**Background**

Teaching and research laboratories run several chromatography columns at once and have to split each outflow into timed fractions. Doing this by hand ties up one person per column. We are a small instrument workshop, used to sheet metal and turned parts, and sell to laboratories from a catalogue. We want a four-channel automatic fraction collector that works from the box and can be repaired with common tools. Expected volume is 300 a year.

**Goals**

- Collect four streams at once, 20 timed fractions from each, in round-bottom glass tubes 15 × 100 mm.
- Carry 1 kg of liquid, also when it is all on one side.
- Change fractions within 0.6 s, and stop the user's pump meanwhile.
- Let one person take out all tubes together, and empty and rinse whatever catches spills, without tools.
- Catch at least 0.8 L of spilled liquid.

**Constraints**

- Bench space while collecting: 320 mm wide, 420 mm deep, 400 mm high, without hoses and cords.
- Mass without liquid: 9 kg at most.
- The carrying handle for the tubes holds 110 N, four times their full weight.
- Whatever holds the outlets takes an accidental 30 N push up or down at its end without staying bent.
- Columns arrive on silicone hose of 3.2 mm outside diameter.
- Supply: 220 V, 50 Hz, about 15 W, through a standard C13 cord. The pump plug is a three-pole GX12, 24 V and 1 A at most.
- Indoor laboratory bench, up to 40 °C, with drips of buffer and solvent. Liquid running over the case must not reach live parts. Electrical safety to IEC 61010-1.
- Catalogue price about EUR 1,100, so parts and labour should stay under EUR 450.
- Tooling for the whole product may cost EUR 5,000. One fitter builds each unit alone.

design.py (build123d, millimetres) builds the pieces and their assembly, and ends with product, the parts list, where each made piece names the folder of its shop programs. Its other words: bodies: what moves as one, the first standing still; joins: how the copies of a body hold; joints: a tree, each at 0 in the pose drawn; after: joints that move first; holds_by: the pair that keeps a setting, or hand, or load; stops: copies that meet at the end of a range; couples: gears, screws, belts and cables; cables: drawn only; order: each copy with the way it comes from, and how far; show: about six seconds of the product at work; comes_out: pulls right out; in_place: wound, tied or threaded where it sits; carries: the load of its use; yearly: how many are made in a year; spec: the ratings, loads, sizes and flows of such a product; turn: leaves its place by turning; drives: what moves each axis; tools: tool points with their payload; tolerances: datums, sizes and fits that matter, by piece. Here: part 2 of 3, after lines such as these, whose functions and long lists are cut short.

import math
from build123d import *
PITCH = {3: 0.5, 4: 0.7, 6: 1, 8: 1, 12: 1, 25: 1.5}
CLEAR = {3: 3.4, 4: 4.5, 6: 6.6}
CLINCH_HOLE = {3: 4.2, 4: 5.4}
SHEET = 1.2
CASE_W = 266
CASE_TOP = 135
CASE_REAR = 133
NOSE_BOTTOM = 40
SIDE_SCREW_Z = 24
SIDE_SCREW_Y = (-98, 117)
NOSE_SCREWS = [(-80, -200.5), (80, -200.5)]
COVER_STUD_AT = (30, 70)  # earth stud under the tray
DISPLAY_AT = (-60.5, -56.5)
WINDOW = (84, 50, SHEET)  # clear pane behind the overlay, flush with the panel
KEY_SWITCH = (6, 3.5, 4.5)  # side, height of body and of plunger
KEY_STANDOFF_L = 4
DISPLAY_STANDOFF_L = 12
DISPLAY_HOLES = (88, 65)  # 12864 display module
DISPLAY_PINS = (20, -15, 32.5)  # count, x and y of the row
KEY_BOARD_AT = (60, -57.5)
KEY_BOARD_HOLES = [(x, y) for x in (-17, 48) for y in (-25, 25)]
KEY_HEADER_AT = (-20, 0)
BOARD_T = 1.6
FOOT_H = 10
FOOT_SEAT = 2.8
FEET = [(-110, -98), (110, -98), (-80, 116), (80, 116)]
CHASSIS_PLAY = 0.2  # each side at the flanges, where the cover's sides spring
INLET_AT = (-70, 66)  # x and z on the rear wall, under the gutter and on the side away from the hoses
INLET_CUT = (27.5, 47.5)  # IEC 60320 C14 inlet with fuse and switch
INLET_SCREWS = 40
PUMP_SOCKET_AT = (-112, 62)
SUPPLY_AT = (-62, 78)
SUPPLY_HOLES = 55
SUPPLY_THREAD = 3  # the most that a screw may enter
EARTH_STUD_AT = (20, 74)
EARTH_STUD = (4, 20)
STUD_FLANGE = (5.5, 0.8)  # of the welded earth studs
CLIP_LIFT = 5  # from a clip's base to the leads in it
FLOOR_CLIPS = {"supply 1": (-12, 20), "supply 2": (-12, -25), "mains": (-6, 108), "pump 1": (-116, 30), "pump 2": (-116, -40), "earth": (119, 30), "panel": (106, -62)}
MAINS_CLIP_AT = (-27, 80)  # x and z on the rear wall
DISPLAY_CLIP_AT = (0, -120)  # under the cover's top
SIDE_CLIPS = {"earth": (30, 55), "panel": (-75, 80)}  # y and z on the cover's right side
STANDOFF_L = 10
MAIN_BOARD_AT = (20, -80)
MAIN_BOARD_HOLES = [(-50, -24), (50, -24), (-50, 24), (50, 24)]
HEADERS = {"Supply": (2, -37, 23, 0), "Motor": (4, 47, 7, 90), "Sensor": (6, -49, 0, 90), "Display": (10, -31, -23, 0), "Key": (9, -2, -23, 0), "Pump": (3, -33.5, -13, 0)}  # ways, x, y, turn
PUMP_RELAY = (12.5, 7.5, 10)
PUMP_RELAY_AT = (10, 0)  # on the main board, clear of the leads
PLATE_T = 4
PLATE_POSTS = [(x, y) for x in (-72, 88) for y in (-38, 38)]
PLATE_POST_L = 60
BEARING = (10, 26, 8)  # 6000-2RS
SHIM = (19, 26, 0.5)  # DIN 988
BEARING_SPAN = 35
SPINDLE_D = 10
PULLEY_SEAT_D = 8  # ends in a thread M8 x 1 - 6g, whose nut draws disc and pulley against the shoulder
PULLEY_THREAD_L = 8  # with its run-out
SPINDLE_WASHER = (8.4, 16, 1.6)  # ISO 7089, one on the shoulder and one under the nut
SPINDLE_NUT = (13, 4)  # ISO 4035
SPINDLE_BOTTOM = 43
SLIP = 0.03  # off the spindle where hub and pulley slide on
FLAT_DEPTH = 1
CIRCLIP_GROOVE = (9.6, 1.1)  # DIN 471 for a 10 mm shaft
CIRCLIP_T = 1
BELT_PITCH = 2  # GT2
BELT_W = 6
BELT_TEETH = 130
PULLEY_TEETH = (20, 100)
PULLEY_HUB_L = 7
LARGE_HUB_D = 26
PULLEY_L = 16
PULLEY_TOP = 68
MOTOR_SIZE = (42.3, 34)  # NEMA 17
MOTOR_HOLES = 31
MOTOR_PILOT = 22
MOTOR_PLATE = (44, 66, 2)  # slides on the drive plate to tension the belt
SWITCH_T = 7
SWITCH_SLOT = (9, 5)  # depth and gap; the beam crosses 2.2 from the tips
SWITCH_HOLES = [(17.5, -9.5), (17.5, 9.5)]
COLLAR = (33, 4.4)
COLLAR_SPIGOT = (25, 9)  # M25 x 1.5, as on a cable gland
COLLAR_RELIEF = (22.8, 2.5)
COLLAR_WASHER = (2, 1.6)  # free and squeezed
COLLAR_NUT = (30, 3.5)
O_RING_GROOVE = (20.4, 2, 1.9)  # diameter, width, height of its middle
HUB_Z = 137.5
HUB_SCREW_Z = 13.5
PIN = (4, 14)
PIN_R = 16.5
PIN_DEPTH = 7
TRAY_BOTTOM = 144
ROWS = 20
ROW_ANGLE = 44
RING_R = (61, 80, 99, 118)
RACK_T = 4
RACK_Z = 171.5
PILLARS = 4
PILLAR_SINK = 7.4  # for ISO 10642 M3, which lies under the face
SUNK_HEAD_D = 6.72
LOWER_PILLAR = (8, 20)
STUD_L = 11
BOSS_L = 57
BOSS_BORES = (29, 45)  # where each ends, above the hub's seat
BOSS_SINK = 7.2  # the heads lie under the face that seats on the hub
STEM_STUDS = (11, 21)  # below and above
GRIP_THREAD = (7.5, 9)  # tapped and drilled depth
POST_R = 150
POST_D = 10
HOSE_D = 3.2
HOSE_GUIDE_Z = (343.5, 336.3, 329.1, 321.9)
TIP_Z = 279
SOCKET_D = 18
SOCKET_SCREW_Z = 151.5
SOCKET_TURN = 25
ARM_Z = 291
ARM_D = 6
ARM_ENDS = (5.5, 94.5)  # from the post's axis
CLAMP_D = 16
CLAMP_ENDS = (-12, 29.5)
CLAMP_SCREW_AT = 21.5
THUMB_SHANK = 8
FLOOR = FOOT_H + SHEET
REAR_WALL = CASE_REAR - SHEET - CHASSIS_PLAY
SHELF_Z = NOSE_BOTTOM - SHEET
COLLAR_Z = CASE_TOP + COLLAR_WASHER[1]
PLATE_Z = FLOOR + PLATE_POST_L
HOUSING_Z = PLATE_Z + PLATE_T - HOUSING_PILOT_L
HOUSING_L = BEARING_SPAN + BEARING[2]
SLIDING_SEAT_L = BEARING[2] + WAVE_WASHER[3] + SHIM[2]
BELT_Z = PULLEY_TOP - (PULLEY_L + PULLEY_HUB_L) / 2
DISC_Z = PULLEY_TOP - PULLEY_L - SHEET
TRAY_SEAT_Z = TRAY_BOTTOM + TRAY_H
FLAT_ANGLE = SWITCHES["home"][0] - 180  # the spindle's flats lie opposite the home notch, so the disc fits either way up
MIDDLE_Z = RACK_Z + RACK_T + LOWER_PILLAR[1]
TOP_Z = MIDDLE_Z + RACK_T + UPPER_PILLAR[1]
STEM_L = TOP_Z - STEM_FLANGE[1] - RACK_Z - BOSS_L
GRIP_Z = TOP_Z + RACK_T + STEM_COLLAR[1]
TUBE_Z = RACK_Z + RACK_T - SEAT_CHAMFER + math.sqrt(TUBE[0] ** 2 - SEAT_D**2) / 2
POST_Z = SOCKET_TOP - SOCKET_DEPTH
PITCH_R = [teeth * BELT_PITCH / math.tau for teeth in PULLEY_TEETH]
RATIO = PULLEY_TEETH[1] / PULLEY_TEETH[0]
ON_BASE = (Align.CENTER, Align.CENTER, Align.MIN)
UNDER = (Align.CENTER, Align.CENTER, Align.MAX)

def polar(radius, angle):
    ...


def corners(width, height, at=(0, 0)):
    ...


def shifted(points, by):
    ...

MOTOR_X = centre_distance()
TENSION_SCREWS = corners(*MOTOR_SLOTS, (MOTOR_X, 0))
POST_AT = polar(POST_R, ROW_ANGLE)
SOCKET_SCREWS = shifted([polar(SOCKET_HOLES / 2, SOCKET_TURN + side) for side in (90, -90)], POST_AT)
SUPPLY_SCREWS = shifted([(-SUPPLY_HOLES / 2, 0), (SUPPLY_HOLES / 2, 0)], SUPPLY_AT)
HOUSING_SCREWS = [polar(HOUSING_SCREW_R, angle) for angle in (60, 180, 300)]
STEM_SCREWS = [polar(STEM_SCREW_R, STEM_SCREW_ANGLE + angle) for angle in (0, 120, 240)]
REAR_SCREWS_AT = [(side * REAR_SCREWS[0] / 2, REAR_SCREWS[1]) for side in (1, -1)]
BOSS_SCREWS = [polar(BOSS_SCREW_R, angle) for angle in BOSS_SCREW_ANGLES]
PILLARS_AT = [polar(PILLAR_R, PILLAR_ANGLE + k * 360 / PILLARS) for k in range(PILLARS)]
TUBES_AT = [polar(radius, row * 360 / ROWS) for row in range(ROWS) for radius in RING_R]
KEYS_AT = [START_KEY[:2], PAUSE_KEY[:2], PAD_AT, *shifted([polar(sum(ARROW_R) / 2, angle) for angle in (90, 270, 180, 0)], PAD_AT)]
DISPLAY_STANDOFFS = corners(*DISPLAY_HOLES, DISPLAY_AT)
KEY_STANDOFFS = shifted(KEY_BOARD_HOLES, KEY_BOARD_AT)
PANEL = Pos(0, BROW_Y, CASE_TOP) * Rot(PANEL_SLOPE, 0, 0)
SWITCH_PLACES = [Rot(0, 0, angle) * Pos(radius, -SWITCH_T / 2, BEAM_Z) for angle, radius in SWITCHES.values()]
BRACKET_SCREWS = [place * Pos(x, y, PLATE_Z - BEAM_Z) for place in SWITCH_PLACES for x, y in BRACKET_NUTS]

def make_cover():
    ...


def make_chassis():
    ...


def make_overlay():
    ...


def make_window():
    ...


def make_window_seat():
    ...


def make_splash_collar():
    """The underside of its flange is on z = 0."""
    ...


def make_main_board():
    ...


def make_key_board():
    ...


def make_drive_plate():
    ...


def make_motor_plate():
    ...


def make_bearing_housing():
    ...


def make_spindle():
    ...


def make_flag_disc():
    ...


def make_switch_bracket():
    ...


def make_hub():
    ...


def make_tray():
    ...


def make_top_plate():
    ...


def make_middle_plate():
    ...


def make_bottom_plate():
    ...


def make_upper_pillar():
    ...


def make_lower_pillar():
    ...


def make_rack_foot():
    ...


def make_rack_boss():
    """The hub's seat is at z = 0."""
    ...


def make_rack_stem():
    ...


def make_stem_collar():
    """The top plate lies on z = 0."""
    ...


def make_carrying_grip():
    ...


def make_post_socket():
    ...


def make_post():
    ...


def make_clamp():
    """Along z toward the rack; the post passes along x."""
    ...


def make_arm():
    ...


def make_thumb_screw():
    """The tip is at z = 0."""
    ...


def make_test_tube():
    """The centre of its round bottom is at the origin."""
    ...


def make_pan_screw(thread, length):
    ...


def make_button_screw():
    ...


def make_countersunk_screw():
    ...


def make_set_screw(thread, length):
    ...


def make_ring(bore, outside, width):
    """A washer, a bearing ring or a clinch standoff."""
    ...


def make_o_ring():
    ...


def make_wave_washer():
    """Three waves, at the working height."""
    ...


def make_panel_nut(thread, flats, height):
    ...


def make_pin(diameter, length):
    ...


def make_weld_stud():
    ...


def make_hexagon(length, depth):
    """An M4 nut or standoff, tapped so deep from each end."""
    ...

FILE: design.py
def make_clinch_nut(thread):
    body_d, body_h = {3: (6.3, 1.5), 4: (7.9, 2)}[thread]
    with BuildPart() as nut:
        Cylinder(body_d / 2, body_h, align=ON_BASE)
        Cylinder(CLINCH_HOLE[thread] / 2, 0.9, align=UNDER)
        Hole(thread / 2)
    return nut.part


def make_rubber_foot():
    with BuildPart() as foot:
        Cone(8.5, 10, FOOT_H, align=UNDER)
        with Locations(Pos(0, 0, -FOOT_H) * Rot(180, 0, 0)):
            CounterBoreHole(2.15, 4.5, FOOT_H - FOOT_SEAT)
    return foot.part


def make_circlip():
    with BuildPart() as clip:
        with BuildSketch():
            with Locations((0, 0.4)):
                Circle(6.2)
            with Locations((0, -6.2)):
                RectangleRounded(8.4, 3.8, 1.2)
                Rectangle(2.4, 8, mode=Mode.SUBTRACT)
                with GridLocations(5.4, 0, 2, 1):
                    Circle(0.75, mode=Mode.SUBTRACT)
            Circle(CIRCLIP_GROOVE[0] / 2, mode=Mode.SUBTRACT)
        extrude(amount=CIRCLIP_T)
    return clip.part


def make_motor():
    """The flange is on z = 0, the body below it; the leads leave at -y."""
    side, length = MOTOR_SIZE
    with BuildPart() as motor:
        Box(side, side, length, align=UNDER)
        chamfer(motor.edges().filter_by(Axis.Z), 4.5)
        with BuildSketch(Plane.XY.offset(-8)):  # the laminations between the end caps
            Rectangle(side + 2, side + 2)
            Rectangle(side + 8, side + 8, rotation=45, mode=Mode.SUBTRACT)
        extrude(amount=17 - length, mode=Mode.SUBTRACT)
        Cylinder(MOTOR_PILOT / 2, 2, align=ON_BASE)
        with Locations((0, -side / 2, 5 - length)):
            Box(10, 6, 6)
        with Locations((0, 0, 2)):
            Cylinder(2.6, length, align=UNDER, mode=Mode.SUBTRACT)
        with Locations((0, 0, -8.5)):
            Cylinder(13.1, length - 18, align=UNDER, mode=Mode.SUBTRACT)
        with GridLocations(MOTOR_HOLES, MOTOR_HOLES, 2, 2):
            Cylinder(1.5, 4.5, align=UNDER, mode=Mode.SUBTRACT)
    return motor.part


def make_motor_rotor():
    length = MOTOR_SIZE[1]
    with BuildPart() as rotor:
        with Locations((0, 0, 24)):
            Cylinder(2.5, 24 + length - 2.2, align=UNDER)
        with Locations((0, 0, -8.7)):
            Cylinder(13, length - 18.4, align=UNDER)
        with Locations((4, 0, 24)):
            Box(4, 5, 15, align=UNDER, mode=Mode.SUBTRACT)
    return rotor.part


def make_pulley(teeth, bore, hub_d, screw):
    """A GT2 pulley: hub on z = 0, teeth above it, set screws along x and y."""
    outside = teeth * BELT_PITCH / math.tau - 0.254
    with BuildSketch() as groove:
        Polygon((0.3, -0.72), (0.3, 0.72), (-0.45, 0.6), (-0.75, 0.3), (-0.75, -0.3), (-0.45, -0.6), align=None)
    with BuildPart() as pulley:
        with BuildSketch(Plane.XY.offset(PULLEY_HUB_L + 1)):
            Circle(outside)
            with PolarLocations(outside, teeth):
                add(groove.sketch, mode=Mode.SUBTRACT)
        extrude(amount=PULLEY_L - PULLEY_HUB_L - 2)
        with Locations((0, 0, PULLEY_HUB_L), (0, 0, PULLEY_L - 1)):
            Cylinder(outside + 1.9, 1, align=ON_BASE)
        Cylinder(hub_d / 2, PULLEY_HUB_L, align=ON_BASE)
        Hole(bore / 2)
        with Locations(*[Pos(0, 0, PULLEY_HUB_L / 2) * Rot(0, 0, turn) * Rot(0, 90, 0) for turn in (0, 90)]):
            Cylinder(screw / 2, hub_d, align=ON_BASE, mode=Mode.SUBTRACT)
    return pulley.part


BELT_LEAN = math.asin((PITCH_R[1] - PITCH_R[0]) / MOTOR_X)


def on_belt(along, out):
    """The point so far along the belt's upper half, from behind the large pulley, and so far outside its pitch line."""
    small, large = PITCH_R
    wrap, run = large * (math.pi / 2 + BELT_LEAN), MOTOR_X * math.cos(BELT_LEAN)
    angle = 180 - math.degrees(min(along, wrap) / large + max(along - wrap - run, 0) / small)
    share = min(max((along - wrap) / run, 0), 1)
    x, y = polar(large + (small - large) * share + out, angle)
    return x + MOTOR_X * share, y


def make_belt():
    """A GT2 belt round the large pulley at the origin and the motor's on +x."""
    back, land, flank = 0.376, -0.254, [(0.22, 0.7), (0.48, 0.47), (0.66, 0)]
    tooth = [(-along, depth) for along, depth in flank[::-1]] + flank
    upper = [on_belt(k * BELT_PITCH + along, land - depth) for k in range(BELT_TEETH // 2 + 1) for along, depth in tooth][len(flank) : -len(flank)]
    small, large = (radius + back for radius in PITCH_R)
    a, b = polar(large, 90 - math.degrees(BELT_LEAN)), shifted([polar(small, 90 - math.degrees(BELT_LEAN))], (MOTOR_X, 0))[0]
    with BuildPart() as belt:
        with BuildSketch():
            with BuildLine():
                ThreePointArc(a, (-large, 0), (a[0], -a[1]))
                Line((a[0], -a[1]), (b[0], -b[1]))
                ThreePointArc((b[0], -b[1]), (MOTOR_X + small, 0), b)
                Line(b, a)
            make_face()
            Polygon(*upper[::-1], *[(x, -y) for x, y in upper], align=None, mode=Mode.SUBTRACT)
        extrude(amount=BELT_W / 2, both=True)
    return belt.part


def make_optical_switch():
    """The fork's tips are at x = 0 and its plug at +x; it seats on y = 0."""
    with BuildPart() as switch:
        with BuildSketch(Plane.XZ):
            for x, length, width, mode in ((0, 14, 13.4, Mode.ADD), (14, 7, 25.4, Mode.ADD), (21, 8, 11, Mode.ADD), (0, *SWITCH_SLOT, Mode.SUBTRACT)):
                with Locations((x, 0)):
                    Rectangle(length, width, align=(Align.MIN, Align.CENTER), mode=mode)
            with Locations(*SWITCH_HOLES):
                Circle(1.7, mode=Mode.SUBTRACT)
        extrude(amount=-SWITCH_T)
    return switch.part


SUPPLY_TERMINALS = [(32, -18.7 + 7.62 * k, 17.5) for k in range(5)]  # V+, V-, earth, N, L


def make_power_supply():
    with BuildPart() as supply:
        Box(78, 51, 1.5, align=ON_BASE)
        with Locations((-7, 0)):
            Box(64, 51, 28, align=ON_BASE)
        with Locations((31, -3.45)):
            Box(12, 39.6, 15, align=ON_BASE)
            with GridLocations(0, 7.62, 1, 6):
                Box(12, 1.5, 23, align=ON_BASE)
        with Locations(*SUPPLY_TERMINALS):
            Cylinder(2.6, 2.5, align=UNDER)
        with Locations((-7, 0, 28)), GridLocations(8, 8, 6, 4):
            Cylinder(2.5, 2, mode=Mode.SUBTRACT)
        with GridLocations(SUPPLY_HOLES, 0, 2, 1):
            Cylinder(1.5, SUPPLY_THREAD, align=ON_BASE, mode=Mode.SUBTRACT)
    return supply.part


INLET_TABS = {"L": (-7, -15.5), "N": (7, -15.5), "earth": (0, -11.5), "L in": (-4, 10.5), "N in": (4, 10.5), "L out": (-4, 17.5), "N out": (4, 17.5)}
ROCKER_AT = (0, 14, 2)


def make_mains_inlet():
    """The flange's back is on z = 0; the cord plugs in from +z."""
    with BuildPart() as inlet:
        with BuildSketch():
            RectangleRounded(31, 51.5, 2)
            SlotCenterToCenter(INLET_SCREWS, 10)
        extrude(amount=3)
        with BuildSketch():
            RectangleRounded(INLET_CUT[0] - 0.4, INLET_CUT[1] - 0.4, 2.3)
        extrude(amount=-24)
        with BuildSketch(Plane.XY.offset(3)):
            Polygon((-12.3, -21.8), (12.3, -21.8), (12.3, -10.2), (7.3, -5.2), (-7.3, -5.2), (-12.3, -10.2), align=None)
        extrude(amount=-16.5, mode=Mode.SUBTRACT)
        with Locations(*[(*INLET_TABS[pin], -14) for pin in ("L", "N", "earth")]):
            Box(2, 4, 15.5, align=ON_BASE)
        with Locations(*[(*tab, -24) for tab in INLET_TABS.values()]):
            Box(0.8, 4.8, 8, align=UNDER)
        with Locations((*ROCKER_AT[:2], 3)):
            Box(19.2, 13, 18, mode=Mode.SUBTRACT)
        with BuildSketch(Plane.XY.offset(3)):  # fuse drawer
            Rectangle(24, 8)
            Rectangle(23, 7, mode=Mode.SUBTRACT)
        extrude(amount=-1.5, mode=Mode.SUBTRACT)
        with Locations((0, 0, 3)), GridLocations(INLET_SCREWS, 0, 2, 1):
            CounterSinkHole(CLEAR[3] / 2, SUNK_HEAD_D / 2, counter_sink_angle=90)
    return inlet.part


def make_mains_rocker():
    with BuildPart() as rocker:
        with BuildSketch(Plane.XZ):
            Polygon((-8.2, -3), (8.2, -3), (8.8, 3.2), (0, 1.8), (-8.8, 3.2), align=None)
        extrude(amount=6.3, both=True)
    return rocker.part


PUMP_SOCKET_L = (9.5, 6.5, 10)  # its front, its back and its solder cups, from the wall


def make_pump_socket():
    """A GX12 socket; its flange lies behind z = 0 and the pump's plug comes from +z."""
    front, back, cups = PUMP_SOCKET_L
    with BuildPart() as socket:
        with Locations((0, 0, -back)):
            Cylinder(12 / 2, front + back, align=ON_BASE)
        Cylinder(7.5, 2, align=UNDER)
        with Locations((0, 0, 1)):
            Cylinder(4.8, front, align=ON_BASE, mode=Mode.SUBTRACT)
            with Locations((0, 4.8)):
                Box(2.2, 1.2, front, align=ON_BASE, mode=Mode.SUBTRACT)
        with Locations((0, 0, -cups)), PolarLocations(2.7, 3, 150):
            Cylinder(0.5, cups + front - 2, align=ON_BASE)
    return socket.part


def make_display_board():
    """The board's front is on z = 0, with the metal frame above it and the chips below."""
    with BuildPart() as board:
        Box(93, 70, BOARD_T, align=UNDER)
        with GridLocations(*DISPLAY_HOLES, 2, 2):
            Hole(1.6)
        with Locations((0, 0, -BOARD_T)), GridLocations(24, 0, 3, 1):
            Cylinder(7, 2, align=UNDER)
    return board.part


def make_display_frame():
    with BuildPart() as frame:
        Box(83, 50, 7.6, align=ON_BASE)
        Box(72, 40, 7.6, align=ON_BASE, mode=Mode.SUBTRACT)
        Box(82, 49, 7.1, align=ON_BASE, mode=Mode.SUBTRACT)
    return frame.part


def make_display_screen():
    with BuildPart() as screen:
        Box(82, 49, 6.9, align=ON_BASE)
    return screen.part


def make_key_switch():
    with BuildPart() as switch:
        Box(KEY_SWITCH[0], KEY_SWITCH[0], KEY_SWITCH[1], align=ON_BASE)
        Cylinder(1.75, KEY_SWITCH[2], align=ON_BASE)
    return switch.part


def make_header(ways):
    """An XH board header, 2.5 pitch, with the notch that keys its plug."""
    length = 2.5 * (ways - 1)
    with BuildPart() as header:
        Box(length + 4.9, 5.75, 7, align=ON_BASE)
        with Locations((0, 0, 2)):
            Box(length + 3.3, 4.15, 5, align=ON_BASE, mode=Mode.SUBTRACT)
        with Locations((0, 2.5, 2)):
            Box(1.5, 1, 5, align=ON_BASE, mode=Mode.SUBTRACT)
        with GridLocations(2.5, 0, ways, 1):
            Box(0.64, 0.64, 6.2, align=ON_BASE)
    return header.part


def make_plug(ways):
    length = 2.5 * (ways - 1)
    with BuildPart() as plug:
        Box(length + 3.3, 4.19, 7.5, align=ON_BASE)
        with Locations((0, 2.3)):
            Box(1.3, 0.8, 7.5, align=ON_BASE)
        with GridLocations(2.5, 0, ways, 1):
            Box(0.64, 0.64, 4.5, align=ON_BASE, mode=Mode.SUBTRACT)
    return plug.part


def make_pump_relay():
    with BuildPart() as relay:
        Box(*PUMP_RELAY, align=ON_BASE)
    return relay.part


MODULE_PLUG = (3.2, 12.7)  # heights of the header's base and of the housing


def make_module_header():
    """A KK header, 2.54 pitch; its back wall keys the housing."""
    ways, base = DISPLAY_PINS[0], MODULE_PLUG[0]
    with BuildPart() as header:
        Box(2.54 * ways, 5.8, base, align=ON_BASE)
        with Locations((0, 2.4)):
            Box(2.54 * (ways - 1), 1, base + 8.5, align=ON_BASE)
        with GridLocations(2.54, 0, ways, 1):
            Box(0.64, 0.64, base + 7.5, align=ON_BASE)
    return header.part


def make_module_plug():
    ways = DISPLAY_PINS[0]
    with BuildPart() as plug:
        with Locations((0, -0.5)):
            Box(2.54 * ways, 4.8, MODULE_PLUG[1], align=ON_BASE)
        with GridLocations(2.54, 0, ways, 1):
            Box(0.62, 0.62, 8, align=ON_BASE, mode=Mode.SUBTRACT)
    return plug.part


TERMINAL_T = 0.75
TERMINAL_END = (16, 0, 2)


def make_ring_terminal():
    with BuildPart() as terminal:
        with BuildSketch():
            Circle(4)
            Rectangle(9, 3.4, align=(Align.MIN, Align.CENTER))
            Circle(2.15, mode=Mode.SUBTRACT)
        extrude(amount=TERMINAL_T)
        with Locations(Pos(TERMINAL_END) * Rot(0, 90, 0)):
            Cylinder(2.15, 9, align=UNDER)
    return terminal.part


def make_cable_clip():
    """Self-adhesive; the leads run along y."""
    with BuildPart() as clip:
        Box(16, 16, 2, align=ON_BASE)
        Box(13, 6, 9.5, align=ON_BASE)
        with Locations((0, 0, 2)):
            Box(10, 6, 6, align=ON_BASE, mode=Mode.SUBTRACT)
    return clip.part


# Places

FLIP = Rot(180, 0, 0)
ALONG_X = Rot(0, 90, 0)
RACK = Rot(0, 0, ROW_ANGLE)
CLAMP = Location(Plane((*POST_AT, ARM_Z), x_dir=(0, 0, 1), z_dir=(*polar(-1, ROW_ANGLE), 0)))
SOCKET = Pos(*POST_AT, FLOOR) * Rot(0, 0, SOCKET_TURN)
MOTOR = Pos(MOTOR_X, 0, PLATE_Z + PLATE_T + MOTOR_PLATE[2]) * Rot(0, 180, 0)
SMALL_PULLEY = Pos(MOTOR_X, 0, PULLEY_TOP) * Rot(0, 180, 0)
ON_FLAT = Rot(0, 0, FLAT_ANGLE)
LARGE_PULLEY = ON_FLAT * Pos(0, 0, PULLEY_TOP) * FLIP
TO_REAR = Location(Plane((0, 0, 0), x_dir=(-1, 0, 0), z_dir=(0, 1, 0)))
INLET = Pos(INLET_AT[0], REAR_WALL, INLET_AT[1]) * TO_REAR
PUMP_SOCKET = Pos(PUMP_SOCKET_AT[0], REAR_WALL - SHEET, PUMP_SOCKET_AT[1]) * TO_REAR
SUPPLY = Pos(*SUPPLY_AT, FLOOR)
MAIN = Pos(*MAIN_BOARD_AT, FOOT_H + STANDOFF_L)
DISPLAY = PANEL * Pos(*DISPLAY_AT, -DISPLAY_STANDOFF_L)
MODULE_HEADER = DISPLAY * Pos(*DISPLAY_PINS[1:], -BOARD_T) * FLIP
KEYPAD = PANEL * Pos(*KEY_BOARD_AT, -KEY_STANDOFF_L - BOARD_T)
SIDES = [Pos(side * CASE_W / 2, y, SIDE_SCREW_Z) * Rot(0, side * 90, 0) for side in (1, -1) for y in SIDE_SCREW_Y]
SIDES += [Pos(x, CASE_REAR, z) * TO_REAR for x, z in REAR_SCREWS_AT]
COLLARS = [Pos(x, y, COLLAR_Z) for x, y in ((0, 0), POST_AT)]
STUDS = [Pos(*EARTH_STUD_AT, FLOOR), Pos(*COVER_STUD_AT, CASE_TOP - SHEET) * FLIP]
CHASSIS_CLIPS = {name: Pos(x, y, FLOOR) for name, (x, y) in FLOOR_CLIPS.items()} | {"inlet": Pos(MAINS_CLIP_AT[0], REAR_WALL - SHEET, MAINS_CLIP_AT[1]) * Rot(90, 0, 90)}
COVER_CLIPS = {name: Pos(CASE_W / 2 - SHEET, y, z) * Rot(0, -90, 0) for name, (y, z) in SIDE_CLIPS.items()} | {"display": Pos(*DISPLAY_CLIP_AT, CASE_TOP - SHEET) * Rot(180, 0, 90)}
LOCK_WASHER = (4.3, 8, 0.8)
NUT_T = 3.2
STUD_SEAT = STUD_FLANGE[1] + NUT_T + LOCK_WASHER[2]  # a nut run down on the weld flange is the seat; every nut has a serrated washer toward its terminal
UPPER_SEAT = STUD_SEAT + TERMINAL_T + LOCK_WASHER[2] + NUT_T  # the incoming earth lies under a nut of its own
TERMINALS = [STUDS[0] * Pos(0, 0, z) * Rot(0, 0, turn) for z, turn in ((STUD_SEAT, 90), (UPPER_SEAT, 180), (UPPER_SEAT + TERMINAL_T, 270))] + [STUDS[1] * Pos(0, 0, STUD_SEAT)]
SEAT_NUTS = [stud * Pos(0, 0, STUD_FLANGE[1]) for stud in STUDS]
TOP_WASHERS = [TERMINALS[k] * Pos(0, 0, TERMINAL_T) for k in (0, 2, 3)]
EARTH_WASHERS = [place * Pos(0, 0, NUT_T) for place in SEAT_NUTS] + TOP_WASHERS
EARTH_NUTS = SEAT_NUTS + [place * Pos(0, 0, LOCK_WASHER[2]) for place in TOP_WASHERS]
HEADER_AT = {name: MAIN * Pos(x, y, BOARD_T) * Rot(0, 0, turn) for name, (_, x, y, turn) in HEADERS.items()}
HEADER_AT["Keypad"] = KEYPAD * Pos(*KEY_HEADER_AT) * Rot(0, 0, 90) * FLIP
PLUG_AT = {name: place * Pos(0, 0, 2) for name, place in HEADER_AT.items()}
THUMB_SCREWS = [CLAMP * Pos(0, 0, -POST_D / 2) * FLIP, CLAMP * Pos(ARM_D / 2, 0, CLAMP_SCREW_AT) * ALONG_X, SOCKET * Pos(POST_D / 2, 0, SOCKET_SCREW_Z - FLOOR) * ALONG_X]


def set_screw_places(place, height, on_flat, on_round, length):
    """One set screw bears on the shaft's flat, the other a quarter turn further on."""
    return [place * Pos(0, 0, height) * Rot(0, 0, turn) * Pos(radius + length, 0, 0) * ALONG_X for turn, radius in ((0, on_flat), (90, on_round))]


HUB_SET_SCREWS = set_screw_places(ON_FLAT * Pos(0, 0, HUB_Z), HUB_SCREW_Z, SPINDLE_D / 2 - FLAT_DEPTH, (SPINDLE_D - SLIP) / 2, 8)
LARGE_SET_SCREWS = set_screw_places(LARGE_PULLEY, PULLEY_HUB_L / 2, PULLEY_SEAT_D / 2 - FLAT_DEPTH, (PULLEY_SEAT_D - SLIP) / 2, 8)
SMALL_SET_SCREWS = set_screw_places(SMALL_PULLEY, PULLEY_HUB_L / 2, 2, 2.5, 5)

if __name__ == "__main__":
    m3x6, m3x8, m3x10, m4x10 = make_pan_screw(3, 6), make_pan_screw(3, 8), make_pan_screw(3, 10), make_pan_screw(4, 10)
    lock_washer, countersunk, set_screw = make_ring(*LOCK_WASHER), make_countersunk_screw(), make_set_screw(4, 8)
    clinch3, clinch4, standoff = make_clinch_nut(3), make_clinch_nut(4), make_ring(3, CLINCH_HOLE[3], STANDOFF_L)
    tube, collar, bracket, thumb_screw = make_test_tube(), make_splash_collar(), make_switch_bracket(), make_thumb_screw()
    rack_foot, lower_pillar, upper_pillar = make_rack_foot(), make_lower_pillar(), make_upper_pillar()
    bearing_z, under_washer = (HOUSING_Z, HOUSING_Z + BEARING_SPAN), FOOT_H - LOCK_WASHER[2]
    motor_screws = corners(MOTOR_HOLES, MOTOR_HOLES, (MOTOR_X, 0))
    assembly = Compound(children=[
        Pos(0, 0, 0) * make_chassis(),  # Chassis-1
        *[Pos(x, y, FLOOR) * clinch4 for x, y in FEET],  # Foot nut
        *[Pos(x, y, FOOT_H) * make_rubber_foot() for x, y in FEET],  # Rubber foot
        *[Pos(x, y, FOOT_H - FOOT_SEAT) * FLIP * make_pan_screw(4, 8) for x, y in FEET],  # Foot screw
        *[side * Pos(0, 0, -2 * SHEET - CHASSIS_PLAY) * FLIP * clinch4 for side in SIDES],  # Cover nut
        INLET * make_mains_inlet(),  # Mains inlet-1
        INLET * Pos(ROCKER_AT) * Rot(0, -9, 0) * make_mains_rocker(),  # Mains rocker-1
        *[INLET * Pos(x * INLET_SCREWS / 2, 0, -SHEET) * FLIP * clinch3 for x in (-1, 1)],  # Inlet nut
        *[INLET * Pos(x * INLET_SCREWS / 2, 0, 3) * countersunk for x in (-1, 1)],  # Inlet screw
        PUMP_SOCKET * make_pump_socket(),  # Pump socket-1
        PUMP_SOCKET * Pos(0, 0, SHEET) * make_panel_nut(12, 14, 2),  # Pump socket nut-1
        SUPPLY * make_power_supply(),  # Power supply-1
        *[Pos(x, y, FOOT_H) * FLIP * make_pan_screw(3, 4) for x, y in SUPPLY_SCREWS],  # Supply screw
        *[place * make_weld_stud() for place in STUDS],  # Earth stud
        *[place * lock_washer for place in EARTH_WASHERS],  # Earth washer

        *[Pos(x, y, under_washer) * lock_washer for x, y in PLATE_POSTS + SOCKET_SCREWS],  # Bonding washer
        *[place * make_ring_terminal() for place in TERMINALS],  # Earth terminal
        *[place * make_hexagon(NUT_T, NUT_T) for place in EARTH_NUTS],  # Earth nut
        *[place * make_cable_clip() for place in (*CHASSIS_CLIPS.values(), *COVER_CLIPS.values())],  # Cable clip
        *[MAIN * Pos(x, y, -STANDOFF_L) * standoff for x, y in MAIN_BOARD_HOLES],  # Board standoff
        MAIN * make_main_board(),  # Main board-1
        *[MAIN * Pos(x, y, BOARD_T) * m3x6 for x, y in MAIN_BOARD_HOLES],  # Board screw
        HEADER_AT["Supply"] * make_header(2),  # Supply header-1
        HEADER_AT["Motor"] * make_header(4),  # Motor header-1
        HEADER_AT["Sensor"] * make_header(6),  # Sensor header-1
        HEADER_AT["Display"] * make_header(10),  # Display header-1
        HEADER_AT["Pump"] * make_header(3),  # Pump header-1
        MAIN * Pos(*PUMP_RELAY_AT, BOARD_T) * make_pump_relay(),  # Pump relay-1
        *[HEADER_AT[name] * make_header(9) for name in ("Key", "Keypad")],  # Key header
        PLUG_AT["Supply"] * make_plug(2),  # Supply plug-1
        PLUG_AT["Motor"] * make_plug(4),  # Motor plug-1
        PLUG_AT["Sensor"] * make_plug(6),  # Sensor plug-1
        PLUG_AT["Display"] * make_plug(10),  # Display plug-1
        PLUG_AT["Pump"] * make_plug(3),  # Pump plug-1
        *[PLUG_AT[name] * make_plug(9) for name in ("Key", "Keypad")],  # Key plug
        *[Pos(x, y, FLOOR) * make_hexagon(PLATE_POST_L, 10) for x, y in PLATE_POSTS],  # Drive standoff
        *[Pos(x, y, under_washer) * FLIP * m4x10 for x, y in PLATE_POSTS],  # Standoff screw
        Pos(0, 0, PLATE_Z) * make_drive_plate(),  # Drive plate-1
        *[Pos(x, y, PLATE_Z + PLATE_T) * m4x10 for x, y in PLATE_POSTS],  # Plate screw
        Pos(0, 0, HOUSING_Z) * make_bearing_housing(),  # Bearing housing-1
        *[Pos(x, y, PLATE_Z) * FLIP * m4x10 for x, y in HOUSING_SCREWS],  # Housing screw
        *[Pos(0, 0, z) * make_ring(15.2, *BEARING[1:]) for z in bearing_z],  # Bearing outer ring
        *[Pos(0, 0, z) * make_ring(BEARING[0], 15.1, BEARING[2]) for z in bearing_z],  # Bearing inner ring
        ON_FLAT * Pos(0, 0, SPINDLE_BOTTOM) * make_spindle(),  # Spindle-1
        Pos(0, 0, HOUSING_Z + SLIDING_SEAT_L - SHIM[2]) * make_ring(*SHIM),  # Shim ring-1
        Pos(0, 0, HOUSING_Z + BEARING[2]) * make_wave_washer(),  # Wave washer-1
        Pos(0, 0, HOUSING_Z - CIRCLIP_T) * make_circlip(),  # Circlip-1
        LARGE_PULLEY * make_pulley(PULLEY_TEETH[1], PULLEY_SEAT_D, LARGE_HUB_D, 4),  # Spindle pulley-1
        *[place * set_screw for place in LARGE_SET_SCREWS],  # Pulley set screw, thread lock
        Pos(0, 0, DISC_Z) * make_flag_disc(),  # Flag disc-1
        *[Pos(0, 0, z) * make_ring(*SPINDLE_WASHER) for z in (PULLEY_TOP, DISC_Z - SPINDLE_WASHER[2])],  # Spindle washer
        Pos(0, 0, DISC_Z - SPINDLE_WASHER[2]) * FLIP * make_panel_nut(PULLEY_SEAT_D, *SPINDLE_NUT),  # Spindle nut, thread lock-1
        Pos(MOTOR_X, 0, PLATE_Z + PLATE_T) * make_motor_plate(),  # Motor plate-1
        *[Pos(x, y, PLATE_Z + PLATE_T + MOTOR_PLATE[2]) * make_pan_screw(4, 6) for x, y in TENSION_SCREWS],  # Tension screw, thread lock
        MOTOR * make_motor(),  # Stepper motor-1
        MOTOR * make_motor_rotor(),  # Stepper rotor-1
        *[Pos(x, y, PLATE_Z + PLATE_T) * FLIP * m3x6 for x, y in motor_screws],  # Motor screw, thread lock
        SMALL_PULLEY * make_pulley(PULLEY_TEETH[0], 5, 16, 3),  # Motor pulley-1
        *[place * make_set_screw(3, 5) for place in SMALL_SET_SCREWS],  # Motor set screw, thread lock
        Pos(0, 0, BELT_Z) * make_belt(),  # Toothed belt-1
        *[place * bracket for place in SWITCH_PLACES],  # Switch bracket
        *[place * Pos(0, 0, -SHEET) * FLIP * clinch3 for place in BRACKET_SCREWS],  # Bracket foot nut
        *[place * Pos(0, 0, PLATE_T) * m3x8 for place in BRACKET_SCREWS],  # Bracket screw
        *[place * Pos(x, -SHEET, z) * Rot(90, 0, 0) * clinch3 for place in SWITCH_PLACES for x, z in SWITCH_HOLES],  # Bracket nut
        SWITCH_PLACES[0] * make_optical_switch(),  # Home switch-1
        SWITCH_PLACES[1] * make_optical_switch(),  # Step switch-1
        *[place * Pos(x, SWITCH_T, z) * Rot(-90, 0, 0) * m3x10 for place in SWITCH_PLACES for x, z in SWITCH_HOLES],  # Switch screw
        SOCKET * make_post_socket(),  # Post socket-1
        *[Pos(x, y, under_washer) * FLIP * m4x10 for x, y in SOCKET_SCREWS],  # Socket screw
        Pos(0, 0, 0) * make_cover(),  # Cover-1
        PANEL * Pos(*DISPLAY_AT, -2 * SHEET) * make_window_seat(),  # Window seat-1
        *[side * make_button_screw() for side in SIDES],  # Cover screw
        *[Pos(x, y, NOSE_BOTTOM + SHEET) * clinch4 for x, y in NOSE_SCREWS],  # Nose nut
        *[Pos(x, y, SHELF_Z) * FLIP * make_pan_screw(4, 6) for x, y in NOSE_SCREWS],  # Nose screw
        *[place * collar for place in COLLARS],  # Splash collar
        *[place * Pos(0, 0, -COLLAR_WASHER[1]) * make_ring(COLLAR_SPIGOT[0], COLLAR[0], COLLAR_WASHER[0]) for place in COLLARS],  # Collar washer
        *[place * Pos(0, 0, -COLLAR_WASHER[1] - SHEET) * FLIP * make_panel_nut(COLLAR_SPIGOT[0], *COLLAR_NUT) for place in COLLARS],  # Collar nut
        COLLARS[1] * Pos(0, 0, O_RING_GROOVE[2]) * make_o_ring(),  # Socket O-ring-1
        *[PANEL * Pos(x, y) * FLIP * make_ring(3, CLINCH_HOLE[3], DISPLAY_STANDOFF_L) for x, y in DISPLAY_STANDOFFS],  # Display standoff
        *[PANEL * Pos(x, y) * FLIP * make_ring(3, CLINCH_HOLE[3], KEY_STANDOFF_L) for x, y in KEY_STANDOFFS],  # Key standoff
        DISPLAY * make_display_board(),  # Display board-1
        DISPLAY * make_display_frame(),  # Display frame-1
        DISPLAY * make_display_screen(),  # Display screen-1
        MODULE_HEADER * make_module_header(),  # Module header-1
        MODULE_HEADER * Pos(0, 0, MODULE_PLUG[0]) * make_module_plug(),  # Module plug-1
        KEYPAD * make_key_board(),  # Key board-1
        *[PANEL * Pos(x, y, -KEY_STANDOFF_L) * make_key_switch() for x, y in KEYS_AT],  # Key switch
        *[PANEL * Pos(x, y, -DISPLAY_STANDOFF_L - BOARD_T) * FLIP * m3x6 for x, y in DISPLAY_STANDOFFS],  # Display screw
        *[KEYPAD * Pos(x, y) * FLIP * make_pan_screw(3, 5) for x, y in KEY_BOARD_HOLES],  # Key board screw
        PANEL * make_overlay(),  # Keypad overlay-1
        PANEL * Pos(*DISPLAY_AT, -WINDOW[2]) * make_window(),  # Window-1
        Pos(0, 0, HUB_Z) * make_hub(),  # Hub-1
        *[place * set_screw for place in HUB_SET_SCREWS],  # Hub set screw, thread lock
        RACK * Pos(PIN_R, 0, RACK_Z - PIN_DEPTH) * make_pin(*PIN),  # Drive pin-1
        Pos(0, 0, TRAY_BOTTOM) * make_tray(),  # Spill tray-1
        RACK * Pos(0, 0, RACK_Z) * make_rack_boss(),  # Rack boss-1
        RACK * Pos(0, 0, RACK_Z) * make_bottom_plate(),  # Bottom plate-1
        *[RACK * Pos(x, y, RACK_Z + (BOSS_SINK - SUNK_HEAD_D) / 2) * FLIP * countersunk for x, y in BOSS_SCREWS],  # Boss screw, thread lock
        *[RACK * Pos(x, y, RACK_Z) * rack_foot for x, y in PILLARS_AT],  # Rack foot
        *[RACK * Pos(x, y, RACK_Z + RACK_T) * lower_pillar for x, y in PILLARS_AT],  # Lower pillar
        RACK * Pos(0, 0, MIDDLE_Z) * make_middle_plate(),  # Middle plate-1
        *[RACK * Pos(x, y, MIDDLE_Z + RACK_T) * upper_pillar for x, y in PILLARS_AT],  # Upper pillar
        RACK * Pos(0, 0, RACK_Z + BOSS_L) * make_rack_stem(),  # Rack stem-1
        RACK * Pos(0, 0, TOP_Z) * make_top_plate(),  # Top plate-1
        *[RACK * Pos(x, y, TOP_Z + RACK_T - (PILLAR_SINK - SUNK_HEAD_D) / 2) * countersunk for x, y in PILLARS_AT],  # Pillar screw
        RACK * Pos(0, 0, TOP_Z) * make_stem_collar(),  # Stem collar-1
        *[RACK * Pos(x, y, TOP_Z + RACK_T) * m3x8 for x, y in STEM_SCREWS],  # Stem screw
        RACK * Pos(0, 0, GRIP_Z) * make_carrying_grip(),  # Carrying grip-1
        *[RACK * Pos(x, y, TUBE_Z) * tube for x, y in TUBES_AT],  # Test tube
        RACK * Pos(POST_R, 0, POST_Z) * make_post(),  # Post-1
        CLAMP * make_clamp(),  # Clamp-1
        CLAMP * make_arm(),  # Arm-1
        *[place * thumb_screw for place in THUMB_SCREWS],  # Thumb screw
    ])


def copies(name, *numbers):
    """Copies 1 to n of a piece, or those from the first number to the second."""
    first, last = numbers if len(numbers) == 2 else (1, numbers[0])
    return [f"{name}-{k}" for k in range(first, last + 1)]


LOCK = ", thread lock"


def locked(name, count):
    return copies(name + LOCK, count)


def spot(place, *local):
    return list((place * Pos(*local)).position) if local else list(place.position)


def way(place, *local):
    return list(Vector(spot(place, *(local or (0, 0, 1)))) - place.position)


def put(names, towards=None, travel=30):
    step = {"put": [names] if isinstance(names, str) else names}
    return step | {"from": towards, "travel": travel} if towards else step


def thread(d, start, end, male=False):
    start, end = ([0, 0, point] if isinstance(point, (int, float)) else list(point) for point in (start, end))
    return {"male": male, "d": d, "pitch": PITCH[d], "from": start, "to": end}


def made(name, material, finish, *threads, **more):
    return {name: {"folder": name.lower().replace(" ", "_"), "material": material, "finish": finish, **({"threads": list(threads)} if threads else {}), **more}}


def bought(what, *names, **more):
    return {name: {"bought": what, **more} for name in names}


def limits(datums, *features):
    return {"general": "ISO 2768-mK", "datums": datums, "features": list(features)}


def fit(at, size, **more):
    return {"at": at, "size": size, **more}


def level(at, place):
    return {"at": at, "place": place}


def pulley_threads(d, bore, hub_d):
    return [thread(d, (*polar(bore / 2, turn), PULLEY_HUB_L / 2), (*polar(hub_d / 2, turn), PULLEY_HUB_L / 2)) for turn in (0, 90)]


def cable(d, finish, *points):
    """Points are (body, place) or (body, place, direction); a free direction follows the neighbours."""
    places = [Vector(point[1]) for point in points]
    through = []
    for k, (body, place, *direction) in enumerate(points):
        before, after = places[k] - places[max(k - 1, 0)], places[min(k + 1, len(places) - 1)] - places[k]
        heading = Vector(direction[0]) if direction else before.normalized() * after.length + after.normalized() * before.length
        through.append([body, list(place), list(heading.normalized())])
    return {"d": d, "finish": finish, "through": through}


def lead(d, finish, start, out, *between, end, into):
    """A lead inside the case."""
    return cable(d, finish, ("frame", start, out), *[("frame", *point) if len(point) == 2 else ("frame", point) for point in between], ("frame", end, into))


UP, DOWN, FRONT, REAR, LEFT, RIGHT = [0, 0, 1], [0, 0, -1], [0, -1, 0], [0, 1, 0], [-1, 0, 0], [1, 0, 0]
OUTWARD, INWARD = way(RACK, 1, 0, 0), way(RACK, -1, 0, 0)
OUTSIDE, INSIDE = way(PANEL), way(PANEL, 0, 0, -1)
HOSE_ARCHES = [[(64.5, 300.5), (77, 312), (98, 325), (122, 338)], [(83, 300), (93, 311), (116, 327)], [(104, 311), (119, 325)], [(119, 309), (128, 319.5)]]  # radius, height
HOSE_FALLS = [
    [(132, 131, 322), (142, 146, 284), (149, 160, 237), (151, 170, 186), (149, 178, 138), (140, 184, 99), (131, 188, 78), (106, 200, 28)],
    [(130, 131, 311), (137, 144, 270), (142, 158, 207), (141, 168, 152), (132, 176, 101), (102, 194, 30)],
    [(131, 129, 302), (137, 138, 260), (138, 148, 202), (136, 157, 151), (131, 165, 114), (98, 188, 32)],
    [(129, 125, 294), (135, 133, 243), (136, 142, 189), (131, 155, 134), (94, 182, 34)],
]


def hose(k):
    """From its drip tip, through arm and post, down to the bench behind the case, where the column stands."""
    radius, guide = RING_R[k], HOSE_GUIDE_Z[k]
    return cable(
        HOSE_D, "#b4d7f5 silicone",
        ("arm", spot(RACK, radius, 0, TIP_Z), UP),
        ("arm", spot(RACK, radius, 0, ARM_Z), UP),
        *[("frame", spot(RACK, r, 0, z)) for r, z in HOSE_ARCHES[k]],
        *[("frame", spot(RACK, POST_R + side * (POST_D / 2 + 0.5), 0, guide), OUTWARD) for side in (-1, 1)],
        *[("frame", point) for point in HOSE_FALLS[k]],
        ("frame", (60, 208 - 6 * k, HOSE_D / 2), LEFT),
    )


def tab(name):
    return spot(INLET, *INLET_TABS[name], -32)


def terminal(k):
    x, y, z = SUPPLY_TERMINALS[k]
    return spot(SUPPLY, x + 2.6, y, z - 1)


def lug(k):
    return spot(TERMINALS[k], *TERMINAL_END)


def plug(name, along=0):
    return spot(PLUG_AT[name], along, 0, 7.5)


def clipped(clip, heading, across=0):
    """The way of a lead through a clip, so far from its middle."""
    middle = Vector(spot(clip, across, 0, CLIP_LIFT))
    return [(list(middle + Vector(heading) * end), heading) for end in (-5, 5)]


def dc_lead(k, finish):
    side = 1.25 * (1 - 2 * k)
    runs = [point for name in ("supply 1", "supply 2") for point in clipped(CHASSIS_CLIPS[name], FRONT, -side)]
    return lead(1.6, finish, terminal(k), RIGHT, ((FLOOR_CLIPS["supply 1"][0] - side, 48, 25), FRONT), *runs, ((plug("Supply")[0] - side, -41, 27), UP), ((plug("Supply")[0] - side, -49, 38), FRONT), end=plug("Supply", -side), into=DOWN)


def mains_lead(name, finish, side, k):
    """From the switch to the supply, clipped near both ends."""
    x, (_, y, z) = FLOOR_CLIPS["mains"][0] - side, tab(name)
    return lead(2, finish, tab(name), FRONT, ((tab("L out")[0] + 11, y - 12 + side, z - side), RIGHT), ((MAINS_CLIP_AT[0] - 17 + side, 108, z - side), REAR),
                *clipped(CHASSIS_CLIPS["inlet"], RIGHT, -side), ((x, 126, 45), DOWN),
                *clipped(CHASSIS_CLIPS["mains"], FRONT, -side), end=terminal(k), into=LEFT)


def service_loop(side):
    """The slack of a panel lead, from the cover's side to the floor."""
    x = FLOOR_CLIPS["panel"][0] + side
    return [*clipped(COVER_CLIPS["panel"], REAR, side), ((x + 6, 5, 80 + side), REAR), ((x, 42, 50), DOWN), ((x, 5, FLOOR + CLIP_LIFT), FRONT), *clipped(CHASSIS_CLIPS["panel"], FRONT, side)]


MOTOR_NAME = "hybrid stepper motor, NEMA 17 flange, 34 long, 1.8 degrees, 1.3 A, 0.26 N m"
INLET_NAME = "IEC appliance inlet with switch and fuse, C14, 10 A, screwed, fuse T1A"
DISPLAY_NAME = "graphic LCD module 12864, ST7920, serial input, 128 x 64 dots, 93 x 70, 5 V"
PUMP_SOCKET_NAME = "round panel socket GX12 with its nut, 3 poles, 125 V, 5 A"
CASE_PAINT, CREAM = "#e4e4dc paint", "#cbc9b0 plastic"
TUBES = copies("Test tube", len(TUBES_AT))
RACK_PARTS = ["Rack boss-1", "Bottom plate-1", "Middle plate-1", "Top plate-1", "Rack stem-1", "Stem collar-1", "Carrying grip-1", *copies("Stem screw", 3), *locked("Boss screw", 3),
              *[copy for name in ("Rack foot", "Lower pillar", "Upper pillar", "Pillar screw") for copy in copies(name, PILLARS)]]
MAIN_HEADERS = [f"{name} header-1" for name in HEADERS]
CLIPS = copies("Cable clip", len(CHASSIS_CLIPS) + len(COVER_CLIPS))
ON_CHASSIS, ON_COVER = CLIPS[: len(CHASSIS_CLIPS)], CLIPS[len(CHASSIS_CLIPS) :]
STEP = 360 / ROWS

product = {
    "name": "Four-channel automatic fraction collector",
    "yearly": 300,
    "pieces": {
        **made("Cover", "steel DC01", CASE_PAINT),
        **made("Chassis", "steel DC01", CASE_PAINT),
        **made("Keypad overlay", "PET", "#e3f0f5 plastic", flexible=True),
        **made("Window", "acrylic", "clear"),
        **made("Window seat", "steel DC01", CASE_PAINT),
        **made("Splash collar", "acetal (POM)", "white plastic", thread(COLLAR_SPIGOT[0], -COLLAR_RELIEF[1], -COLLAR_SPIGOT[1], True)),
        **made("Main board", "FR4", "green"),
        **made("Key board", "FR4", "green"),
        **made("Drive plate", "mild steel S235", "zinc steel"),
        **made("Motor plate", "steel DC01", "zinc steel"),
        **made("Bearing housing", "aluminium 6061-T6", "aluminium"),
        **made("Spindle", "stainless steel 303", "stainless steel", thread(PULLEY_SEAT_D, 0, PULLEY_THREAD_L, True)),
        **made("Flag disc", "steel DC01", "blackened steel"),
        **made("Switch bracket", "steel DC01", "zinc steel"),
        **made("Hub", "aluminium 6061-T6", "aluminium"),
        **made("Spill tray", "PP", "#10141c plastic"),
        **made("Top plate", "acetal (POM)", CREAM),
        **made("Middle plate", "acetal (POM)", CREAM),
        **made("Bottom plate", "acetal (POM)", CREAM),
        # The studs of the rack's feet, pillars and stem are set with thread lock
        **made("Upper pillar", "stainless steel 303", "stainless steel", thread(4, -3 * PITCH[4], -STUD_L, True)),
        **made("Lower pillar", "stainless steel 303", "stainless steel", thread(4, 0, LOWER_PILLAR[1])),
        **made("Rack foot", "stainless steel 303", "stainless steel", thread(4, 3 * PITCH[4], STUD_L, True)),
        **made("Rack boss", "brass C360", "chrome", thread(6, BOSS_BORES[1], BOSS_L)),
        **made("Rack stem", "brass C360", "chrome", thread(6, -3, -STEM_STUDS[0], True), thread(6, STEM_L + 3, STEM_L + STEM_STUDS[1], True)),
        **made("Stem collar", "brass C360", "chrome"),
        **made("Carrying grip", "aluminium 6061-T6", "aluminium", thread(6, 0, GRIP_THREAD[0])),  # tightened to 1.5 N m
        **made("Post socket", "brass C360", "chrome", thread(4, (POST_D / 2, 0, SOCKET_SCREW_Z - FLOOR), (SOCKET_D / 2, 0, SOCKET_SCREW_Z - FLOOR))),
        **made("Post", "brass C360", "chrome"),
        **made("Clamp", "brass C360", "chrome", thread(4, CLAMP_ENDS[0], -POST_D / 2), thread(4, (ARM_D / 2, 0, CLAMP_SCREW_AT), (CLAMP_D / 2, 0, CLAMP_SCREW_AT))),
        **made("Arm", "stainless steel 420", "stainless steel"),
        **made("Thumb screw", "brass C360", "chrome", thread(4, 0, THUMB_SHANK - 3 * PITCH[4], True)),
        **bought("test tube 15 x 100, round bottom", "Test tube", material="glass", finish="clear", grams=10),
        **bought(MOTOR_NAME, "Stepper motor", material="laminated steel", finish="black paint", grams=160, threads=[thread(3, (x, y, 0), (x, y, -4.5)) for x, y in corners(MOTOR_HOLES, MOTOR_HOLES)]),
        **bought(MOTOR_NAME, "Stepper rotor", material="steel", finish="ground steel", grams=60),
        **bought("timing pulley GT2, 20 teeth, 6 mm belt, bore 5", "Motor pulley", material="aluminium 6061", finish="aluminium", grams=6, threads=pulley_threads(3, 5, 16)),
        **bought("timing pulley GT2, 100 teeth, 6 mm belt, bore 8", "Spindle pulley", material="aluminium 6061", finish="aluminium", grams=82, threads=pulley_threads(4, PULLEY_SEAT_D, LARGE_HUB_D)),
        **bought("timing belt GT2, 2 mm pitch, 6 wide, endless, 260 long, 130 teeth", "Toothed belt", material="rubber", finish="black rubber", grams=2),
        **bought("BEARING 6000", "Bearing outer ring", "Bearing inner ring"),  # sealed both sides; balls and seals are not drawn
        **bought("shaft circlip DIN 471 10 x 1, groove 9.6 x 1.1", "Circlip", material="spring steel", finish="blackened spring steel", grams=0.4, flexible=True),
        **bought("wave spring washer for bearing 6000, 25.6 x 21.4 x 0.3, 40 N", "Wave washer", material="spring steel", finish="bright steel", grams=0.4, flexible=True),
        **bought("shim ring 19 x 26 x 0.5, steel, DIN 988", "Shim ring", material="spring steel", finish="bright steel", grams=1),
        **bought("flat sealing washer for M25 glands, 25 x 33 x 2, EPDM", "Collar washer", material="rubber EPDM", finish="black rubber", grams=0.9),
        **bought("hex lock nut M25x1.5, 30 across flats, 3.5 high", "Collar nut", material="brass", finish="nickel", grams=9.5, threads=[thread(COLLAR_SPIGOT[0], 0, COLLAR_NUT[1])]),
        **bought("ORING 18x1.5", "Socket O-ring", material="rubber EPDM"),
        **bought("slotted optical home switch, 5 mm gap, 9 deep, 5 V, open collector, with plug", "Home switch", material="pc", finish="black plastic", grams=3),
        **bought("slotted optical switch, 5 mm gap, 9 deep, 5 V, open collector, with plug", "Step switch", material="pc", finish="black plastic", grams=3),
        **bought("enclosed power supply 12 V 25 W, 2.1 A, 78 x 51 x 28", "Power supply", material="aluminium", finish="aluminium", grams=170, threads=[thread(3, (x, 0, 0), (x, 0, SUPPLY_THREAD)) for x in (-SUPPLY_HOLES / 2, SUPPLY_HOLES / 2)]),
        **bought(INLET_NAME, "Mains inlet", material="pa6", finish="black plastic", grams=28),
        **bought(INLET_NAME, "Mains rocker", material="pc", finish="red plastic", grams=1.5),
        **bought(PUMP_SOCKET_NAME, "Pump socket", material="zinc alloy, nickel plated", finish="nickel", grams=6.1, threads=[thread(12, 0, PUMP_SOCKET_L[0], True)]),
        **bought(PUMP_SOCKET_NAME, "Pump socket nut", material="brass, nickel plated", finish="nickel", grams=1, threads=[thread(12, 0, 2)]),
        **bought(DISPLAY_NAME, "Display board", material="glass-filled epoxy board", finish="green", grams=21),
        **bought(DISPLAY_NAME, "Display frame", material="mild steel", finish="black", grams=12),
        **bought(DISPLAY_NAME, "Display screen", material="lcd panel", finish="#0f4bff plastic", grams=36),
        **bought("KK 254 connector, keyed board header, 20 tinned pins, 3 A", "Module header", material="pa6", finish="white plastic", grams=2.6),
        **bought("KK 254 connector, keyed housing, 20 ways, 10 crimp contacts, 3 A", "Module plug", material="pa6", finish="white plastic", grams=2.4),
        **bought("tact push switch, 6 mm square, 4.5 high, 1.6 N", "Key switch", material="pa6", finish="black plastic", grams=0.3),
        **bought("signal relay, 12 V coil, one changeover contact, 24 V DC 1 A, 12.5 x 7.5 x 10", "Pump relay", material="pa6", finish="black plastic", grams=2),
        **{f"{name} header": {"bought": f"XH connector, board socket B{ways}B-XH-A, {ways} tinned pins, 3 A", "material": "pa6", "finish": "white plastic", "grams": 0.12 * ways} for name, (ways, *_) in HEADERS.items()},
        **{f"{name} plug": {"bought": f"XH connector, plug XHP-{ways}, {ways} crimp contacts, 3 A", "material": "pa6", "finish": "white plastic", "grams": 0.1 * ways} for name, (ways, *_) in HEADERS.items()},
        **bought("crimp ring terminal M4, 0.5-1.5 mm2", "Earth terminal", material="copper, tinned", finish="tin", grams=0.6),
        **bought("serrated lock washer DIN 6798 A M4", "Earth washer", "Bonding washer", material="spring steel", finish="zinc steel", grams=0.2),
        **bought("self-adhesive cable clip 16 x 16", "Cable clip", material="pa6", finish="white plastic", grams=0.8),
        **bought("rubber foot 20 x 10 with moulded-in steel washer, screw hole M4, 9 kg", "Rubber foot", material="rubber", finish="black rubber", grams=3.4),
        **bought("brass hexagon spacer 7 x 60, tapped M4 at both ends", "Drive standoff", material="brass", finish="brass", grams=20, threads=[thread(4, 0, 10), thread(4, PLATE_POST_L, PLATE_POST_L - 10)]),
        **bought("ISO7380 M4x6", "Cover screw", finish="chrome"),
        **bought("ISO7045 M4x6", "Nose screw", "Tension screw" + LOCK),
        **bought("ISO7045 M4x8", "Foot screw"),
        **bought("ISO7045 M4x10", "Standoff screw", "Plate screw", "Housing screw", "Socket screw"),
        **bought("ISO7045 M3x4", "Supply screw"),
        **bought("ISO7045 M3x5", "Key board screw"),
        **bought("ISO7045 M3x6", "Board screw", "Display screw", "Motor screw" + LOCK),
        **bought("ISO7045 M3x8", "Bracket screw", "Stem screw", finish="stainless steel"),
        **bought("ISO7045 M3x10", "Switch screw", finish="stainless steel"),
        **bought("ISO10642 M3x8", "Inlet screw", "Pillar screw", "Boss screw" + LOCK, finish="stainless steel"),
        **bought("ISO4026 M4x8", "Hub set screw" + LOCK, "Pulley set screw" + LOCK),
        **bought("ISO4026 M3x5", "Motor set screw" + LOCK),
        **bought("ISO4032 M4", "Earth nut"),
        **bought("ISO4035 M8x1", "Spindle nut" + LOCK),
        **bought("ISO7089 M8", "Spindle washer"),
        **bought("ISO2338 4x14", "Drive pin", finish="stainless steel"),
        **bought("CLINCH M4", "Foot nut", "Cover nut", "Nose nut"),
        **bought("CLINCH M3", "Inlet nut", "Bracket nut", "Bracket foot nut"),
        **bought("STANDOFF M3x10", "Board standoff"),
        **bought("STANDOFF M3x12", "Display standoff"),
        **bought("STANDOFF M3x4", "Key standoff"),
        **bought("weld stud ISO 13918 PT M4x20", "Earth stud", material="mild steel", finish="copper", grams=2, threads=[thread(4, STUD_FLANGE[1], EARTH_STUD[1], True)]),
    },
    "bodies": {
        "frame": ["Chassis-1", "Cover-1", "Post-1"],  # the post turns and lifts out once the third thumb screw is undone; it is set once
        "carousel": ["Spindle-1", *copies("Bearing inner ring", 2), "Circlip-1", "Spindle pulley-1", *locked("Pulley set screw", 2), "Flag disc-1", *copies("Spindle washer", 2), *locked("Spindle nut", 1),
                     "Hub-1", *locked("Hub set screw", 2), "Drive pin-1"],
        "tray": ["Spill tray-1"],
        "rotor": ["Stepper rotor-1", "Motor pulley-1", *locked("Motor set screw", 2)],
        "rack": RACK_PARTS + TUBES,
        "clamp": ["Clamp-1"],
        "arm": ["Arm-1"],
        "clamp screw": ["Thumb screw-1"],
        "arm screw": ["Thumb screw-2"],
        "rocker": ["Mains rocker-1"],
    },
    "joins": [
        *[[copy, "Chassis-1", "press"] for copy in copies("Foot nut", 4) + copies("Cover nut", len(SIDES)) + copies("Inlet nut", 2) + copies("Board standoff", 4)],
        *[[copy, "Cover-1", "press"] for copy in copies("Display standoff", 4) + copies("Key standoff", 4) + copies("Nose nut", 2)],
        ["Chassis-1", "Earth stud-1", "weld"],
        ["Cover-1", "Earth stud-2", "weld"],
        ["Window seat-1", "Cover-1", "weld"],  # three spots at each end, under the overlay
        *[[f"{nut}-{k + 1}", f"Switch bracket-{k // 2 + 1}", "press"] for nut in ("Bracket nut", "Bracket foot nut") for k in range(4)],
        *[[copy, "Chassis-1", "glue"] for copy in ON_CHASSIS],
        *[[copy, "Cover-1", "glue"] for copy in ON_COVER],
        ["Keypad overlay-1", "Cover-1", "glue"],
        ["Window-1", "Window seat-1", "glue"],  # an unbroken bead, the second seal behind the overlay's edge
        ["Window-1", "Keypad overlay-1", "glue"],
        *[[copy, "Main board-1", "solder"] for copy in MAIN_HEADERS + ["Pump relay-1"]],
        ["Module header-1", "Display board-1", "solder"],
        *[[copy, "Key board-1", "solder"] for copy in copies("Key switch", 7) + ["Key header-2"]],
        *[[copy.replace("header", "plug"), copy, "press"] for copy in MAIN_HEADERS + ["Key header-2", "Module header-1"]],  # friction latches that a hand unplugs
        ["Bearing outer ring-2", "Bearing housing-1", "press"],
        ["Bearing inner ring-2", "Spindle-1", "press"],
        ["Drive pin-1", "Hub-1", "press"],
        *[[copy, "Bottom plate-1", "rests"] for copy in TUBES],
    ],

    "joints": [
        # Nothing stops the carousel; the controller ends a run at the twentieth row, 342 on
        {"name": "carousel", "type": "hinge", "on": "frame", "moves": "carousel", "at": [0, 0, HOUSING_Z + HOUSING_L], "axis": UP},
        {"name": "motor", "type": "hinge", "on": "frame", "moves": "rotor", "at": spot(MOTOR), "axis": UP},
        # Above 21 the two lowest hoses have to be drawn out of the post first
        {"name": "clamp", "type": "turn-slide", "on": "frame", "moves": "clamp", "at": spot(CLAMP), "axis": UP, "range": {"slide": [-10, 30], "turn": [-90, 90]},
         "after": {"clamp screw": 180}, "holds_by": ["Thumb screw-1", "Post-1"], "comes_out": True},
        # The screw locks the arm up to 14; further out the arm only slides
        {"name": "arm", "type": "slide", "on": "clamp", "moves": "arm", "at": spot(CLAMP, 0, 0, CLAMP_SCREW_AT), "axis": INWARD, "range": [POST_D / 2 - ARM_ENDS[0], 20],
         "after": {"arm screw": 180}, "holds_by": ["Thumb screw-2", "Arm-1"], "comes_out": True},
        {"name": "clamp screw", "type": "screw", "on": "clamp", "moves": "clamp screw", "at": spot(THUMB_SCREWS[0]), "axis": OUTWARD, "pitch": PITCH[4], "range": [0, 3700], "comes_out": True},
        {"name": "arm screw", "type": "screw", "on": "clamp", "moves": "arm screw", "at": spot(THUMB_SCREWS[1]), "axis": UP, "pitch": PITCH[4], "range": [0, 2700], "comes_out": True},
        # The spigot keeps the rack upright and its weight keeps it on the seat; the arm is no lock, but is swung out of its way first
        {"name": "rack lift", "type": "slide", "on": "carousel", "moves": "rack", "at": [0, 0, RACK_Z], "axis": UP, "range": [0, 60], "after": {"clamp.turn": 90}, "comes_out": True, "holds_by": "hand"},
        # With the rack off, the tray lifts off the hub to be emptied and rinsed
        {"name": "tray lift", "type": "slide", "on": "carousel", "moves": "tray", "at": [0, 0, TRAY_SEAT_Z], "axis": UP, "range": [0, 50], "after": {"clamp.turn": 90, "rack lift": 60}, "comes_out": True, "holds_by": "hand"},
        {"name": "mains switch", "type": "hinge", "on": "frame", "moves": "rocker", "at": spot(INLET, *ROCKER_AT), "axis": UP, "range": [0, 18], "holds_by": ["Mains rocker-1", "Mains inlet-1"]},
    ],
    "stops": [
        {"joint": "arm", "at": POST_D / 2 - ARM_ENDS[0], "between": ["Arm-1", "Post-1"]},
        {"joint": "rack lift", "at": 0, "between": ["Bottom plate-1", "Hub-1"]},
        {"joint": "tray lift", "at": 0, "between": ["Spill tray-1", "Hub-1"]},
        {"joint": "clamp screw", "at": 0, "between": ["Thumb screw-1", "Post-1"]},
        {"joint": "arm screw", "at": 0, "between": ["Thumb screw-2", "Arm-1"]},
    ],
    "couples": [{"follows": "motor", "drive": "carousel", "ratio": RATIO, "between": ["Motor pulley-1", "Spindle pulley-1"], "belt": "Toothed belt-1"}],
    "drives": [{"joint": "carousel", "by": ["Stepper motor-1", "Stepper rotor-1"], "rated": 0.4, "peak": 0.8, "speed": 72, "brake": False}],
    "tools": [{"on": "Bottom plate-1", "at": spot(RACK, RING_R[-1], 0, RACK_Z + RACK_T), "payload_kg": 1}],
    "carries": [{"on": ["Bottom plate-1"], "newtons": 10}],
